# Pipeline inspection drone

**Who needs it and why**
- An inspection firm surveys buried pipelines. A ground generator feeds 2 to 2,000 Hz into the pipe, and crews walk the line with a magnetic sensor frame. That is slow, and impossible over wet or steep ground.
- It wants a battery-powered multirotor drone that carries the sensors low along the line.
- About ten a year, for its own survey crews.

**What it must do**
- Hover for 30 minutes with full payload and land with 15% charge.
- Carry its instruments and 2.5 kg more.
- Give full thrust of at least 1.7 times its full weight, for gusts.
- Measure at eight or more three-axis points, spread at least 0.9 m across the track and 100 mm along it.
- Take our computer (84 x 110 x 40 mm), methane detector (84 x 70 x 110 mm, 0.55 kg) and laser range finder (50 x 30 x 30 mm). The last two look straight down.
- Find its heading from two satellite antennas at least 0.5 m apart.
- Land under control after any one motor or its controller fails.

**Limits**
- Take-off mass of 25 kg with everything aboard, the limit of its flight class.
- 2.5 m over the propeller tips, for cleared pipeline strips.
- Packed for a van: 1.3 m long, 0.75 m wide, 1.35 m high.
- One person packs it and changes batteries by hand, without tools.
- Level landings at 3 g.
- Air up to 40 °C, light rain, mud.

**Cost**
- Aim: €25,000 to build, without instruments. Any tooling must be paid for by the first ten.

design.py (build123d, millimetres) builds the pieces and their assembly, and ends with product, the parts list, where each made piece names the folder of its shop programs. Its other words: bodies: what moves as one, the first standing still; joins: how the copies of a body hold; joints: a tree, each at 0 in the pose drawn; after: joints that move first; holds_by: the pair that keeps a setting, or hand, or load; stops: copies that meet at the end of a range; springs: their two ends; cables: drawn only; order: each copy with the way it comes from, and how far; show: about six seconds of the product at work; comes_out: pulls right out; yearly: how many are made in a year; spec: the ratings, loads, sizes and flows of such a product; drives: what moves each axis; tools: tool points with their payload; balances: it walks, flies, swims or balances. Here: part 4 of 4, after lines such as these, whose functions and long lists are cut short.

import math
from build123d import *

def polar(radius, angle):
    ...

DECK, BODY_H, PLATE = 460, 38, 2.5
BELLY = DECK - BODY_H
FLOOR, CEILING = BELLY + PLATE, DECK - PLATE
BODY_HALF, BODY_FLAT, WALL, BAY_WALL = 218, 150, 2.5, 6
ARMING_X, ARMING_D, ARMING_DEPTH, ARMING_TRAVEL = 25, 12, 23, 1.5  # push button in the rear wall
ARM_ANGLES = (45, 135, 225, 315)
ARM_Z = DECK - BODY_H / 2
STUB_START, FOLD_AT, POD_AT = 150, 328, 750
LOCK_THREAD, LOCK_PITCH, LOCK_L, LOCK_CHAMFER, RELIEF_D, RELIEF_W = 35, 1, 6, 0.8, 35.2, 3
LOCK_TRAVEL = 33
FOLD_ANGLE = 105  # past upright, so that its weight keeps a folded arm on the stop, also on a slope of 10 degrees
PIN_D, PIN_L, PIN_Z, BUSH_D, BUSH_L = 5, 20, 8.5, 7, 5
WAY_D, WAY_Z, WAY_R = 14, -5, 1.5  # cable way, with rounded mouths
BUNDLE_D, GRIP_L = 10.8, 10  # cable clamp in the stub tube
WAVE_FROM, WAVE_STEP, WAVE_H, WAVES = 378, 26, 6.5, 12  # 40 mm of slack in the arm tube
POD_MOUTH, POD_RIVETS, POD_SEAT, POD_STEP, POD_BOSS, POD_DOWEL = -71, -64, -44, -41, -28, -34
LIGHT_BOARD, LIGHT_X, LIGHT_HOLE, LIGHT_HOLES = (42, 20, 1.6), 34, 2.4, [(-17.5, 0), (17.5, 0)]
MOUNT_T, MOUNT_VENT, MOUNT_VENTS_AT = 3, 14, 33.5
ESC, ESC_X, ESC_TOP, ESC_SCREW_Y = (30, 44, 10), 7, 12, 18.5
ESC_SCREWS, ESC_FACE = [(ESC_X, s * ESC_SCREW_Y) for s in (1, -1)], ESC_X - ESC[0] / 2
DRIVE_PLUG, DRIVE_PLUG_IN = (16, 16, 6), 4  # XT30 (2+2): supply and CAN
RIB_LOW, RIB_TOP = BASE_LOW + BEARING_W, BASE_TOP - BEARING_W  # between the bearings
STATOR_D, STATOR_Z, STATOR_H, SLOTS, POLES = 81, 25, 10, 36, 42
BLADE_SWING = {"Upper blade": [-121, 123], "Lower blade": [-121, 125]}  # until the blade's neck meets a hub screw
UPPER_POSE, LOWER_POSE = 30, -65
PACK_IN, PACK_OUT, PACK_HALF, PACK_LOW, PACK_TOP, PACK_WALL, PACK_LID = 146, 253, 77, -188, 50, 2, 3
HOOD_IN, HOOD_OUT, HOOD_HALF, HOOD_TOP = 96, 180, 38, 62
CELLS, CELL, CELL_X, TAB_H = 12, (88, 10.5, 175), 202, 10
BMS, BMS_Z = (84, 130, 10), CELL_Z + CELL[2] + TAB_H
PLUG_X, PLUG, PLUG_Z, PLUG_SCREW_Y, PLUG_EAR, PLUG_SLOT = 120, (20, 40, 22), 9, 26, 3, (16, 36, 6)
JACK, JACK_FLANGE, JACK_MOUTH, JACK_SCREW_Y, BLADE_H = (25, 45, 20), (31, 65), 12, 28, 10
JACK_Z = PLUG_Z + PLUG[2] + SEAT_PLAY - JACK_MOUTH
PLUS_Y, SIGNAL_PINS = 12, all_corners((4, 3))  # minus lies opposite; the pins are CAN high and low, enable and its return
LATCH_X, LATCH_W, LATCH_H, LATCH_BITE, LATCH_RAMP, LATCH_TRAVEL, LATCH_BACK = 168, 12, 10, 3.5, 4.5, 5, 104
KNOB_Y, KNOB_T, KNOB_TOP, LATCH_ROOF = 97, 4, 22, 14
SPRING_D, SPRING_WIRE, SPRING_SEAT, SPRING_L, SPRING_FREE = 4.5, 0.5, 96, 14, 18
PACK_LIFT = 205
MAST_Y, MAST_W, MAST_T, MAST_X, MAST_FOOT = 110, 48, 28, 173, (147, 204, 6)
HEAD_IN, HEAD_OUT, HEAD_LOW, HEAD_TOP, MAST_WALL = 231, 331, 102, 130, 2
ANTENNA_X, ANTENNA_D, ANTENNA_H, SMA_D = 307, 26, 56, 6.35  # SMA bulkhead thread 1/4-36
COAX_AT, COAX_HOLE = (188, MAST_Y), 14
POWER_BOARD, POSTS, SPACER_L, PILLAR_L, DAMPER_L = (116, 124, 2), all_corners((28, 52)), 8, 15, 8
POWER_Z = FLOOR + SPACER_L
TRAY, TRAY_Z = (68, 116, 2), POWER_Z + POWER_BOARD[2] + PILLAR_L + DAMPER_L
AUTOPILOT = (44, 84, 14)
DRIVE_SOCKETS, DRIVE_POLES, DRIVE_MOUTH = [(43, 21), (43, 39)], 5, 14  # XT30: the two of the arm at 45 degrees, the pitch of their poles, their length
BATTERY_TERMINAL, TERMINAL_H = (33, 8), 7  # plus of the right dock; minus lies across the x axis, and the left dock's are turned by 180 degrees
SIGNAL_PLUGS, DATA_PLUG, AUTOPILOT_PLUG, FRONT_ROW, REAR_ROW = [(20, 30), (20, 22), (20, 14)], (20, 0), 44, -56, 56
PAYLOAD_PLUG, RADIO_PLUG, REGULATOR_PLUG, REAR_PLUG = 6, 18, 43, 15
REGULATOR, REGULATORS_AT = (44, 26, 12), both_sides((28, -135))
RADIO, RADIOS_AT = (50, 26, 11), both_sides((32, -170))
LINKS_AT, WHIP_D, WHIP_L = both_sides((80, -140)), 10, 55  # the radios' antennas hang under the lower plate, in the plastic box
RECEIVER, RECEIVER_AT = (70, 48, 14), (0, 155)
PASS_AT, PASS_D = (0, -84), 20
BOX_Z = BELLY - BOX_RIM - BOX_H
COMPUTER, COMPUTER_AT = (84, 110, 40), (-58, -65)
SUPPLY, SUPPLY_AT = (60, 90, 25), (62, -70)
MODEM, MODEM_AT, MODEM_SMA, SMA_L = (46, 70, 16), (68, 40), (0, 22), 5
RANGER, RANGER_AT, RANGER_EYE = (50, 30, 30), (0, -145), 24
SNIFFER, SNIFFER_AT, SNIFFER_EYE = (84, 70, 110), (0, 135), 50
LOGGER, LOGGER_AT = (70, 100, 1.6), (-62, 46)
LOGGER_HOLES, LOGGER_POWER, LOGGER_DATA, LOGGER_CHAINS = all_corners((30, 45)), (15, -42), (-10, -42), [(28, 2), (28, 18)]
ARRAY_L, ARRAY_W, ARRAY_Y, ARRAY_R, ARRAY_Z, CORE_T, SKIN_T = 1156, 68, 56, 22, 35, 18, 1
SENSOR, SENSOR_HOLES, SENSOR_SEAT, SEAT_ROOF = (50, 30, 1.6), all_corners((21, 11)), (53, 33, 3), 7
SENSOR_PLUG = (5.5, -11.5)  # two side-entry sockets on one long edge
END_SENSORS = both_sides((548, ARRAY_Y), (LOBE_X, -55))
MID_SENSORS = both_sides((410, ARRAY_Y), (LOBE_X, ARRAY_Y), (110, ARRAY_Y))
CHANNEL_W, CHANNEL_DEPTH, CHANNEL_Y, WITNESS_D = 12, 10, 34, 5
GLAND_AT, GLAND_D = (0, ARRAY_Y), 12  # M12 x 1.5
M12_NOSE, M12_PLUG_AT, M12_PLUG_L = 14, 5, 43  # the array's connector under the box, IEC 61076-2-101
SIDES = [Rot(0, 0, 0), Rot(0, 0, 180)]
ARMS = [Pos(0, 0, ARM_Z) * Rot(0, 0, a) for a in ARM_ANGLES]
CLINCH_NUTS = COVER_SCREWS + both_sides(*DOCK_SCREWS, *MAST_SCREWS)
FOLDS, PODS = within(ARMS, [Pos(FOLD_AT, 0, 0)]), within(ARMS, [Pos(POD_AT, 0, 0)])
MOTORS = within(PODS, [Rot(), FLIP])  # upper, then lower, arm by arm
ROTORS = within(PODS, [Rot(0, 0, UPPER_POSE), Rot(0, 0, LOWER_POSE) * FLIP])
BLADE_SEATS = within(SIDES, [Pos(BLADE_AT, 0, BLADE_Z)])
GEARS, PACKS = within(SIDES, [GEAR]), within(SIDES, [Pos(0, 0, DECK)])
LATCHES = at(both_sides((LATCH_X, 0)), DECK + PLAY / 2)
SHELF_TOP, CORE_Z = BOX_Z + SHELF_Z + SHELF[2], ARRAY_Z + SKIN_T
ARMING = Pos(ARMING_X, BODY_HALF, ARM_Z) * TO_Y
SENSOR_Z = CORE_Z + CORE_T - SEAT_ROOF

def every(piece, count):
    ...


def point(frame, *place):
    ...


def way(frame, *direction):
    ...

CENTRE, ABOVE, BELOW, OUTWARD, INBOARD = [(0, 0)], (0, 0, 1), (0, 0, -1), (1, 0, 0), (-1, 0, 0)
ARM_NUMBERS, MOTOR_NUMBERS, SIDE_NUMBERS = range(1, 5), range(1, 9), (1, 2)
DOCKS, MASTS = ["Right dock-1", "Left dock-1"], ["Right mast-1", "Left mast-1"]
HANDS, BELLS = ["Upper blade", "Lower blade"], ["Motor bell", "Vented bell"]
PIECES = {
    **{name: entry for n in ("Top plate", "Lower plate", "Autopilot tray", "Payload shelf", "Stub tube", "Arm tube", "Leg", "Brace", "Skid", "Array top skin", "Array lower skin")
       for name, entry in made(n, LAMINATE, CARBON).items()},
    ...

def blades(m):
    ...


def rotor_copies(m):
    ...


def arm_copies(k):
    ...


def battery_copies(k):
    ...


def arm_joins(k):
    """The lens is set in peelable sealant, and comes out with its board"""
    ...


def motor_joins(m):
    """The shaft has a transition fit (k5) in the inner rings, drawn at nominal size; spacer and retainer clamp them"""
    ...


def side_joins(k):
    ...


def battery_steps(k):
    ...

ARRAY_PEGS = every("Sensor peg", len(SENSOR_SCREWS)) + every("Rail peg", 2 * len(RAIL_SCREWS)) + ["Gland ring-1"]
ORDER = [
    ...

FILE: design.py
    *battery_steps(1), *battery_steps(2),
]


# Cables

def cable(d, colour, *runs, crests=()):
    """A lead along runs of (body, frame, corners), each corner bent to a radius of 3.2 diameters; it passes through the crests in waves."""
    stops = [(body, (frame * Pos(*place)).position) for body, frame, places in runs for place in places]
    legs = [b - a for (_, a), (_, b) in zip(stops, stops[1:])]
    through = [(*stops[0], legs[0])]
    for (body, corner), before, after in zip(stops[1:], legs, legs[1:]):
        reach = max(3.2 * d * math.tan(math.radians(before.get_angle(after)) / 2), 2)
        bend = [(body, corner - before.normalized() * reach, before), (body, corner + after.normalized() * reach, after)]
        through += [(body, corner, before + after)] if corner in crests else bend
    through.append((*stops[-1], legs[-1]))
    return {"d": d, "finish": f"{colour} rubber", "through": [[body, [round(v, 2) for v in p], [round(v, 3) for v in h.normalized()]] for body, p, h in through]}


def fixed(d, colour, *places):
    return cable(d, colour, ("frame", Pos(), places))


BOARD_TOP, LOGGER_TOP = POWER_Z + POWER_BOARD[2], SHELF_TOP + SPACER_L
# colour, diameter, place in the bundle, socket on the power board, place across the drive's plug, 1 for the upper drive or -1 (on arm 1)
ARM_LEADS = [("red", 3.2, (1.8, 1.8), DRIVE_SOCKETS[1], 5.5, 1), ("black", 3.2, (-1.8, 1.8), DRIVE_SOCKETS[1], 0.5, 1),
             ("red", 3.2, (1.8, -1.8), DRIVE_SOCKETS[0], 5.5, -1), ("black", 3.2, (-1.8, -1.8), DRIVE_SOCKETS[0], 0.5, -1),
             ("white", 1.8, (4.4, 0), SIGNAL_PLUGS[0], -5, -1), ("white", 1.8, (-4.4, 0), SIGNAL_PLUGS[1], -5, 1),
             *[(colour, 1.3, (y, 4.4), (SIGNAL_PLUGS[2][0] - y, SIGNAL_PLUGS[2][1]), y, 0) for colour, y in (("yellow", 0.7), ("black", -0.7))]]


def drive_pole(sx, sy, socket, colour):
    """Where a pole of a drive's socket lies on the power board; all eight sockets are of one hand."""
    return sx * socket[0], sy * socket[1] + sx * DRIVE_POLES / 2 * (-1 if colour == "red" else 1)


def arm_lead(k, colour, d, slot, socket, across, drive):
    """Lies in waves in the arm tube; the fold draws them out, and so does a drive that is lifted off its pod."""
    sx, sy = (math.copysign(1, v) for v in polar(1, ARM_ANGLES[k - 1]))
    hand, frame = sx * sy, ARMS[k - 1]
    y, z = hand * slot[0], slot[1]
    if socket in DRIVE_SOCKETS:
        u, v = drive_pole(sx, sy, socket, colour)
        rise = [(u + sx * out, v, BOARD_TOP + 2.6) for out in (0, DRIVE_MOUTH + 13 - slot[0])]
    else:
        rise = [(sx * socket[0], sy * socket[1], BOARD_TOP + up) for up in (0, 15 + z / 2)]
        drive *= hand  # the two CAN leads change drives from arm to arm
    stub = [(108, y + 5 * hand, z + 4), (STUB_START - 4, y, z), (STUB_START + GRIP_L + 4, y, z), (215, y + 4, z + 4), (FOLD_AT - 50, y, z + WAY_Z)]
    waves = [(WAVE_FROM + i * WAVE_STEP, y, z + WAVE_H * (1 if i % 2 else -1)) for i in range(1, WAVES)]
    tube = [(WAVE_FROM, y, z + WAY_Z), *waves, (WAVE_FROM + WAVES * WAVE_STEP, y, z)]
    end = (drive * across, drive * (ESC_TOP - ESC[2] / 2))
    pod = [(POD_BOSS - 2, *end), (ESC_FACE + DRIVE_PLUG_IN - DRIVE_PLUG[0], *end)] if drive else [(POD_BOSS, y, 0), (LIGHT_X - LIGHT_BOARD[2], y, 0)]
    return cable(d, colour, ("frame", Pos(), rise), ("frame", frame, stub), (f"arm {k}", frame, tube), (f"arm {k}", PODS[k - 1], pod),
                 crests=[(frame * Pos(*crest)).position for crest in waves])


def phase_lead(m, x):
    z, vent = ESC_TOP - ESC[2] / 2, MOUNT_VENTS_AT - 0.5
    return cable(2.4, "black", (f"arm {(m + 1) // 2}", MOTORS[m - 1], [(x, ESC[1] / 2, z), (x, vent, z), (x, vent, STATOR_Z - 2.5)]))


def battery_leads(k):
    """Both packs and both docks are wired alike, so either pack goes in either dock."""
    (u, v), lug, way_z = BATTERY_TERMINAL, BOARD_TOP + TERMINAL_H, JACK_Z + JACK[2] - 4
    leads = [(colour, 6.5, s * PLUS_Y, [(u + 30, s * v, lug), (u, s * v, lug)]) for colour, s in (("red", 1), ("black", -1))]
    leads.append(("white", 3, 0, [(DATA_PLUG[0], 0, BOARD_TOP + 14), (*DATA_PLUG, BOARD_TOP)]))
    return [lead for colour, d, y, end in leads for lead in (
        cable(d, colour, ("frame", SIDES[k - 1], [(PLUG_X, y, DECK + PLUG_Z), (PLUG_X, y, end[0][2]), *end])),
        cable(d, colour, (f"battery {k}", PACKS[k - 1], [(PLUG_X + JACK[0] / 2, y, way_z), (HOOD_OUT - 8, y, way_z), (CELL_X, y, BMS_Z + BMS[2])])))]


def link_lead(s):
    (x, y), (u, v), z = LINKS_AT[0], RADIOS_AT[0], FLOOR + 8
    return fixed(1.8, "brown", (s * (x - 14), y, z), (s * (u + 22), y, z), (s * (u + 22), v + RADIO[1] / 2, z))


def coaxial_lead(s):
    lean = (HEAD_IN - MAST_X) / (HEAD_LOW - MAST_FOOT[2])
    post = [(MAST_X + MAST_T / 2 + lean * (z - MAST_FOOT[2]), MAST_Y, DECK + z) for z in (HEAD_TOP - 10, 6)]
    places = [(ANTENNA_X - 14, MAST_Y, DECK + HEAD_TOP - 10), *post, (COAX_AT[0] - 1, MAST_Y, ARM_Z + 4), (150, 106, ARM_Z + 4), (128, 84.5, ARM_Z + 8),
              (108, 84, CEILING - 4), (80, 104, CEILING - 4), (56, RECEIVER_AT[1], FLOOR + 7), (RECEIVER[0] / 2, RECEIVER_AT[1], FLOOR + 7)]
    return fixed(2.8, "brown", *[(s * x, y, z) for x, y, z in places])


def twin(d, colour, *places):
    """A lead and its black return, side by side."""
    aside = (Vector(places[-1]) - Vector(places[0])).cross(Vector(ABOVE)).normalized() * (d / 2 + 0.05)
    return [fixed(d, core, *[tuple(Vector(place) + aside * s) for place in places]) for core, s in ((colour, 1), ("black", -1))]


def hop(d, colour, start, end, top):
    """A twin lead that arches from one terminal to another."""
    return twin(d, colour, start, (*start[:2], top), (*end[:2], top), end)


def top_of(size, place, x=0, y=0, base=SHELF_TOP):
    return place[0] + x, place[1] + y, base + size[2]


def down_lead(d, colour, s, end):
    """Hangs in a loop, so that the box can be lowered and then unplugged."""
    top, x = BOARD_TOP + 14, 3 * s
    loop = [(x, PASS_AT[1], BELLY - 30), (x, 30, BELLY - 40), (end[0], 30, BELLY - 50), (*end[:2], BELLY - 60)]
    return twin(d, colour, (s * PAYLOAD_PLUG, FRONT_ROW, BOARD_TOP), (s * PAYLOAD_PLUG, FRONT_ROW, top), (x, PASS_AT[1], top), *loop, end)


def array_leads(s):
    """One chain, in and out of each board: two on the line, the one in the lobe, then the other two on the line."""
    (gx, gy), (plug, edge), z, low = GLAND_AT, SENSOR_PLUG, SENSOR_Z - SENSOR[2] - 2.3, CORE_Z + 2.5
    line, lobe = gy + edge - 3, END_SENSORS[1][1] - edge + 3  # the sockets' mouths
    first, second, third, last = (place[0] for place in (MID_SENSORS[2], MID_SENSORS[1], MID_SENSORS[0], END_SENSORS[0]))

    def link(a, b):
        return [(a + plug, line, z), (a + plug, CHANNEL_Y, z), (b - plug, CHANNEL_Y, z), (b - plug, line, z)]

    runs = [[(gx + 1.2, gy - 3, low + 2), (gx + 1.2, CHANNEL_Y, z), *link(gx, first)[2:]], link(first, second), [(second + plug, line, z), (second + plug, lobe, z)],
            [(second - plug, lobe, z), (second - plug, CHANNEL_Y - 2, low), (second + 30, CHANNEL_Y, low), *link(second, third)[2:]], link(third, last)]
    start = top_of(LOGGER, LOGGER_AT, *LOGGER_CHAINS[s > 0], LOGGER_TOP)
    return [*hop(2, "grey", start, (gx + 2.2 * s, gy, BOX_Z + 8), start[2] + 16 + 2 * s),
            *[fixed(2, core, *[(s * x, y, height + up) for x, y, height in run]) for run in runs for core, up in (("grey", 1.05), ("black", -1.05))]]


def array_trunk():
    """Eight shielded cores from the array's gland to its plug, bowed so that the plug can be drawn."""
    low, high = CORE_Z + CORE_T + SKIN_T + 26, BOX_Z - M12_PLUG_AT - M12_PLUG_L
    places = [(0, CORE_Z + 7), (0, low), (24, (low + high) / 2), (0, high)]
    return {"d": 5.5, "finish": "black rubber", "through": [["frame", [GLAND_AT[0] + x, GLAND_AT[1], z], list(ABOVE)] for x, z in places]}


def autopilot_lead(s):
    z, edge = TRAY_Z + TRAY[2] + 8, TRAY[1] / 2 + 2
    return twin(2.5, "grey", (0, s * AUTOPILOT[1] / 2, z), (0, s * edge, z), (0, s * edge, BOARD_TOP + 15), (0, s * AUTOPILOT_PLUG, BOARD_TOP))


# Rails
#   44.4 V: two 12-cell packs of 22 Ah in parallel, each behind its own manager (fuse, precharge, two-way switch); 75 A in hover, 240 A at most.
#           8 AWG from manager to socket, and from dock plug to the power board: ring lugs, M5 for plus and M4 for minus, so they can't be swapped.
#           A manager precharges and switches on by its own enable pin, if the bus is dead or within 1 V of its cells, and needs nothing of the other pack.
#           The packs take the rotors' braking current, so the bus stays under 52 V. They report on a CAN bus of their own, which enters no arm.
#   5 V 5 A: avionics regulator, back to the power board; from there to the flight controller, both radios and the satellite receiver.
#   12 V 3 A: light regulator, back to the power board; from there a two-core lead through each arm to its light board.
#   12 V 4 A, isolated: payload supply, fed through the grommet; to the computer and the acquisition board.
#   The three converters take their 44.4 V by JST ZE plugs (100 V, 2 A) of four, five and six poles, which fit no other socket.
#   The radios and the satellite receiver take their 5 V by five-pole JST GH plugs of one pin-out; no four-pole GH socket on the power board carries a rail.
# Drives: each of the eight motors has a 60 A controller in its pod (9 A in hover, 30 A at 2.8 N m), a 30 A fuse on the power board, a 14 AWG pair and a
#   CAN lead through the fold with keyed plugs at both ends, and three phase leads. The first CAN bus has the lower drives of arms 1 and 3 and the upper ones
#   of arms 2 and 4, the second has the other four: either bus alone keeps a rotor on each arm, two of each hand.
#   There are no brakes or encoders: the controllers estimate the rotor's angle.
# Stop: the arming switch has a pole for each manager's enable line; on the ground, opening it cuts the 44.4 V rail. In flight the managers hold on
#   until the flight controller reports the motors stopped. The pilot stops the motors from a distance, by the radio's guarded stop command.
# Lost link or low charge: the motors keep running. The flight controller holds its place for 5 s, flies back by satellite and lands; with no fix it lands where it is.
# Links: coaxial leads from both radios to antennas under the lower plate, clear of the carbon and in sight of the ground through the plastic box.
# Sensors: satellite antennas by coaxial leads to the receiver; range finder, methane sensor and modem on the computer;
#   ten three-axis magnetometers in two chains on the acquisition board, through one M12 connector; each chain is biased on that board and ends in a 120 ohm plug.
#   Each RS-485 transceiver of the chains lies behind a TVS array at its socket.
# Data leads have three to ten cores, and are drawn as one or two. Lugs, small plugs and the braided sleeve round each arm's leads aren't drawn
CABLES = [
    *[arm_lead(k, *lead) for k in ARM_NUMBERS for lead in ARM_LEADS],
    *[phase_lead(m, x) for m in MOTOR_NUMBERS for x in (-2.5, 0, 2.5)],
    *battery_leads(1), *battery_leads(2), array_trunk(),
    *[lead for s in (1, -1) for lead in (
        coaxial_lead(s), link_lead(s), *autopilot_lead(s), *array_leads(s),
        *hop(2, "red", (s * REGULATOR_PLUG, FRONT_ROW, BOARD_TOP), top_of(REGULATOR, (s * REGULATORS_AT[0][0], REGULATORS_AT[0][1]), 0, 6, FLOOR), ARM_Z + 8),
        *hop(2, "grey", (s * RADIO_PLUG, FRONT_ROW, BOARD_TOP), top_of(RADIO, (s * RADIOS_AT[0][0], RADIOS_AT[0][1]), -12 * s, 0, FLOOR), ARM_Z + 7))],
    *hop(2, "grey", (-REAR_PLUG, REAR_ROW, BOARD_TOP), top_of(RECEIVER, RECEIVER_AT, -15, -10, FLOOR), ARM_Z + 8),
    *twin(1.8, "red", (REAR_PLUG, REAR_ROW, BOARD_TOP), (REAR_PLUG, REAR_ROW, ARM_Z + 5), (ARMING_X, 170, ARM_Z + 3), (ARMING_X, BODY_HALF - ARMING_DEPTH, ARM_Z)),
    *down_lead(2.4, "red", 1, top_of(SUPPLY, SUPPLY_AT, 0, -20)), *down_lead(2.4, "grey", -1, top_of(COMPUTER, COMPUTER_AT, 20, -24)),
    *hop(2, "red", top_of(SUPPLY, SUPPLY_AT, -15, 10), top_of(COMPUTER, COMPUTER_AT, 30, 0), SHELF_TOP + 56),
    *hop(2, "red", top_of(SUPPLY, SUPPLY_AT, -15, 35), top_of(LOGGER, LOGGER_AT, *LOGGER_POWER, LOGGER_TOP), SHELF_TOP + 42),
    *hop(2, "grey", top_of(COMPUTER, COMPUTER_AT, -15, 35), top_of(LOGGER, LOGGER_AT, *LOGGER_DATA, LOGGER_TOP), SHELF_TOP + 55),
    *hop(2, "grey", top_of(COMPUTER, COMPUTER_AT, 30, 25), top_of(MODEM, MODEM_AT), SHELF_TOP + 60),
    *hop(2, "grey", top_of(COMPUTER, COMPUTER_AT, 0, -45), top_of(RANGER, RANGER_AT), SHELF_TOP + 55),
    *hop(2, "grey", top_of(COMPUTER, COMPUTER_AT, 10, 45), top_of(SNIFFER, SNIFFER_AT), SHELF_TOP + 126),
]

SLEEVE_TURNS = 360 * LOCK_TRAVEL / LOCK_PITCH
THRUST = 120  # N from one pod at 3,800 rpm; hover with the full payload takes 63 N at 2,760 rpm and 1.24 N m
SHOW_TURN = 720
SPIN = {f"rotor {m}": SHOW_TURN for m in MOTOR_NUMBERS}
ACROSS = {m: 90 + (UPPER_POSE if m % 2 else -LOWER_POSE) for m in MOTOR_NUMBERS}  # hubs across their arms
PARKED = {f"rotor {m}": SHOW_TURN + ACROSS[m] for m in MOTOR_NUMBERS}
STOWED = {m: {f"blade {2 * m - 1}": -90, f"blade {2 * m}": 90} for m in MOTOR_NUMBERS}  # both blades along the arm, where they hang by their weight once it is folded
BLADE_COPIES = [(m, seat, copy) for m in MOTOR_NUMBERS for seat, copy in zip(BLADE_SEATS, blades(m))]

product = {
    "name": "Pipeline inspection drone",
    "yearly": 10,
    "balances": True,
    "pieces": PIECES,
    "bodies": {"frame": ["Lower plate-1"], "button": ["Arming button-1"],
               **{f"arm {k}": arm_copies(k) for k in ARM_NUMBERS}, **{f"sleeve {k}": [f"Lock sleeve-{k}"] for k in ARM_NUMBERS},
               **{f"rotor {m}": rotor_copies(m) for m in MOTOR_NUMBERS}, **{f"blade {n}": [copy] for n, (_, _, copy) in enumerate(BLADE_COPIES, 1)},
               **{f"battery {k}": battery_copies(k) for k in SIDE_NUMBERS}, **{f"latch {k}": [f"Latch bolt-{k}"] for k in SIDE_NUMBERS}},
    "joins": [*[join for k in ARM_NUMBERS for join in arm_joins(k)], *[join for m in MOTOR_NUMBERS for join in motor_joins(m)], *side_joins(1), *side_joins(2),
              *[[nut, "Top plate-1", "press"] for nut in every("Clinch nut", len(CLINCH_NUTS))],
              ["Flight controller-1", "Autopilot tray-1", "glue"],  # by double-sided tape
              ["Cover gasket-1", "Cover-1", "glue"],  # Docks, plugs, mast feet and walls are bedded in peelable sealant; no join is listed for it
              # The array is sealed and calibrated, and is changed as a whole.
              *[[peg, "Array core-1", "glue"] for peg in ARRAY_PEGS],
              ["Array top skin-1", "Array core-1", "glue"], ["Array lower skin-1", "Array core-1", "glue"]],

    "joints": [
        # Open, the sleeve locks an arm; folded, it leans past centre on its stop, and a loose strap round all four holds it there.
        *[{"name": f"fold {k}", "type": "hinge", "on": "frame", "moves": f"arm {k}", "at": point(FOLDS[k - 1], 0, 0, PIN_Z), "axis": way(ARMS[k - 1], 0, -1, 0), "range": [0, FOLD_ANGLE],
           "after": {f"lock {k}": SLEEVE_TURNS, f"rotor {2 * k - 1}": ACROSS[2 * k - 1], **STOWED[2 * k - 1]}} for k in ARM_NUMBERS],
        *[{"name": f"lock {k}", "type": "screw", "on": "frame", "moves": f"sleeve {k}", "at": point(FOLDS[k - 1], 0, 0, 0), "axis": way(ARMS[k - 1], *INBOARD), "pitch": LOCK_PITCH,
           "range": [0, SLEEVE_TURNS], "comes_out": True, "holds_by": [f"Sleeve O-ring-{k}", f"Lock sleeve-{k}"]} for k in ARM_NUMBERS],
        *[{"name": f"rotor {m}", "type": "hinge", "on": f"arm {(m + 1) // 2}", "moves": f"rotor {m}", "at": point(MOTORS[m - 1], 0, 0, RIB_TOP), "axis": way(MOTORS[m - 1], *BELOW)}
          for m in MOTOR_NUMBERS],
        # A blade folds by hand, and its pull straightens it in flight.
        *[{"name": f"blade {n}", "type": "hinge", "on": f"rotor {m}", "moves": f"blade {n}", "at": point(ROTORS[m - 1] * seat, 0, 0, 0), "axis": way(MOTORS[m - 1], *ABOVE),
           "range": BLADE_SWING[HANDS[1 - m % 2]], "holds_by": "load"} for n, (m, seat, _) in enumerate(BLADE_COPIES, 1)],
        # A battery stands on its seat by its weight, and the latch keeps it from lifting.
        *[{"name": f"battery {k}", "type": "slide", "on": "frame", "moves": f"battery {k}", "at": point(PACKS[k - 1], PACK_IN, 0, -BODY_H / 2), "axis": list(ABOVE), "range": [0, PACK_LIFT],
           "after": {f"latch {k}": LATCH_TRAVEL}, "comes_out": True, "holds_by": "hand"} for k in SIDE_NUMBERS],
        *[{"name": f"latch {k}", "type": "slide", "on": "frame", "moves": f"latch {k}", "at": point(LATCHES[k - 1], 0, -KNOB_Y, LATCH_H / 2), "axis": [0, -1, 0], "range": [0, LATCH_TRAVEL]}
          for k in SIDE_NUMBERS],
        {"name": "arming", "type": "slide", "on": "frame", "moves": "button", "at": point(ARMING, 0, 0, 0), "axis": [0, -1, 0], "range": [0, ARMING_TRAVEL]}],
    "stops": [*[{"joint": f"fold {k}", "at": angle, "between": [f"Fold tongue-{k}", f"Fold fork-{k}"]} for k in ARM_NUMBERS for angle in (0, FOLD_ANGLE)],
              *[{"joint": f"battery {k}", "at": 0, "between": [f"Battery floor-{k}", f"Seat pad-{k}"]} for k in SIDE_NUMBERS],
              *[{"joint": f"latch {k}", "at": end, "between": [f"Latch bolt-{k}", DOCKS[k - 1]]} for k in SIDE_NUMBERS for end in (0, LATCH_TRAVEL)]],
    "springs": [{"copy": f"Latch spring-{k}", "from": ["frame", point(LATCHES[k - 1], 0, -SPRING_SEAT - SPRING_L, LATCH_H / 2)],
                 "to": [f"latch {k}", point(LATCHES[k - 1], 0, -SPRING_SEAT, LATCH_H / 2)]} for k in SIDE_NUMBERS],
    # rated: 14.7 A at 0.0955 N m/A, or 13.6 kPa in the air gap, which the motors bear for good.
    "drives": [{"joint": f"rotor {m}", "by": [f"Stator-{m}", f"Magnet ring-{m}"], "rated": 1.4, "peak": 2.8, "speed": 3800 * 6, "brake": False} for m in MOTOR_NUMBERS],
    "tools": [{"on": "Payload shelf-1", "at": [0, 0, SHELF_TOP], "payload_kg": 2.5}],  # on top of the instruments drawn; an estimate
    "cables": CABLES,
    "order": ORDER,
    "show": [{"move": {"arming": ARMING_TRAVEL}, "light": True, "seconds": 0.4}, {"move": SPIN, "light": True, "seconds": 2, "steady": True},
             {"move": {"arming": 0, **PARKED, "latch 1": LATCH_TRAVEL, "latch 2": LATCH_TRAVEL, **{f"lock {k}": SLEEVE_TURNS for k in ARM_NUMBERS}}, "light": False, "seconds": 0.8},
             {"move": {"battery 1": PACK_LIFT, "battery 2": PACK_LIFT, **{blade: angle for m in MOTOR_NUMBERS for blade, angle in STOWED[m].items()}}, "seconds": 0.8},
             {"move": {"battery 1": 0, "battery 2": 0}, "seconds": 0.6},
             {"move": {"latch 1": 0, "latch 2": 0, **{f"fold {k}": FOLD_ANGLE for k in ARM_NUMBERS}}, "seconds": 1.4}],
    # Hover with the full payload: 8 x (358 W at the shaft + 45 W lost) + 75 W; 85% of 1,954 Wh last 30 minutes.
    "spec": {"grams": 22500, "volts": 44.4, "watts": 3300, "run_hours": 0.5,
             "loads": [{"on": f"Pod housing-{k}", "newtons": THRUST, "way": list(ABOVE), "at": point(PODS[k - 1], 0, 0, 0)} for k in ARM_NUMBERS]},
}
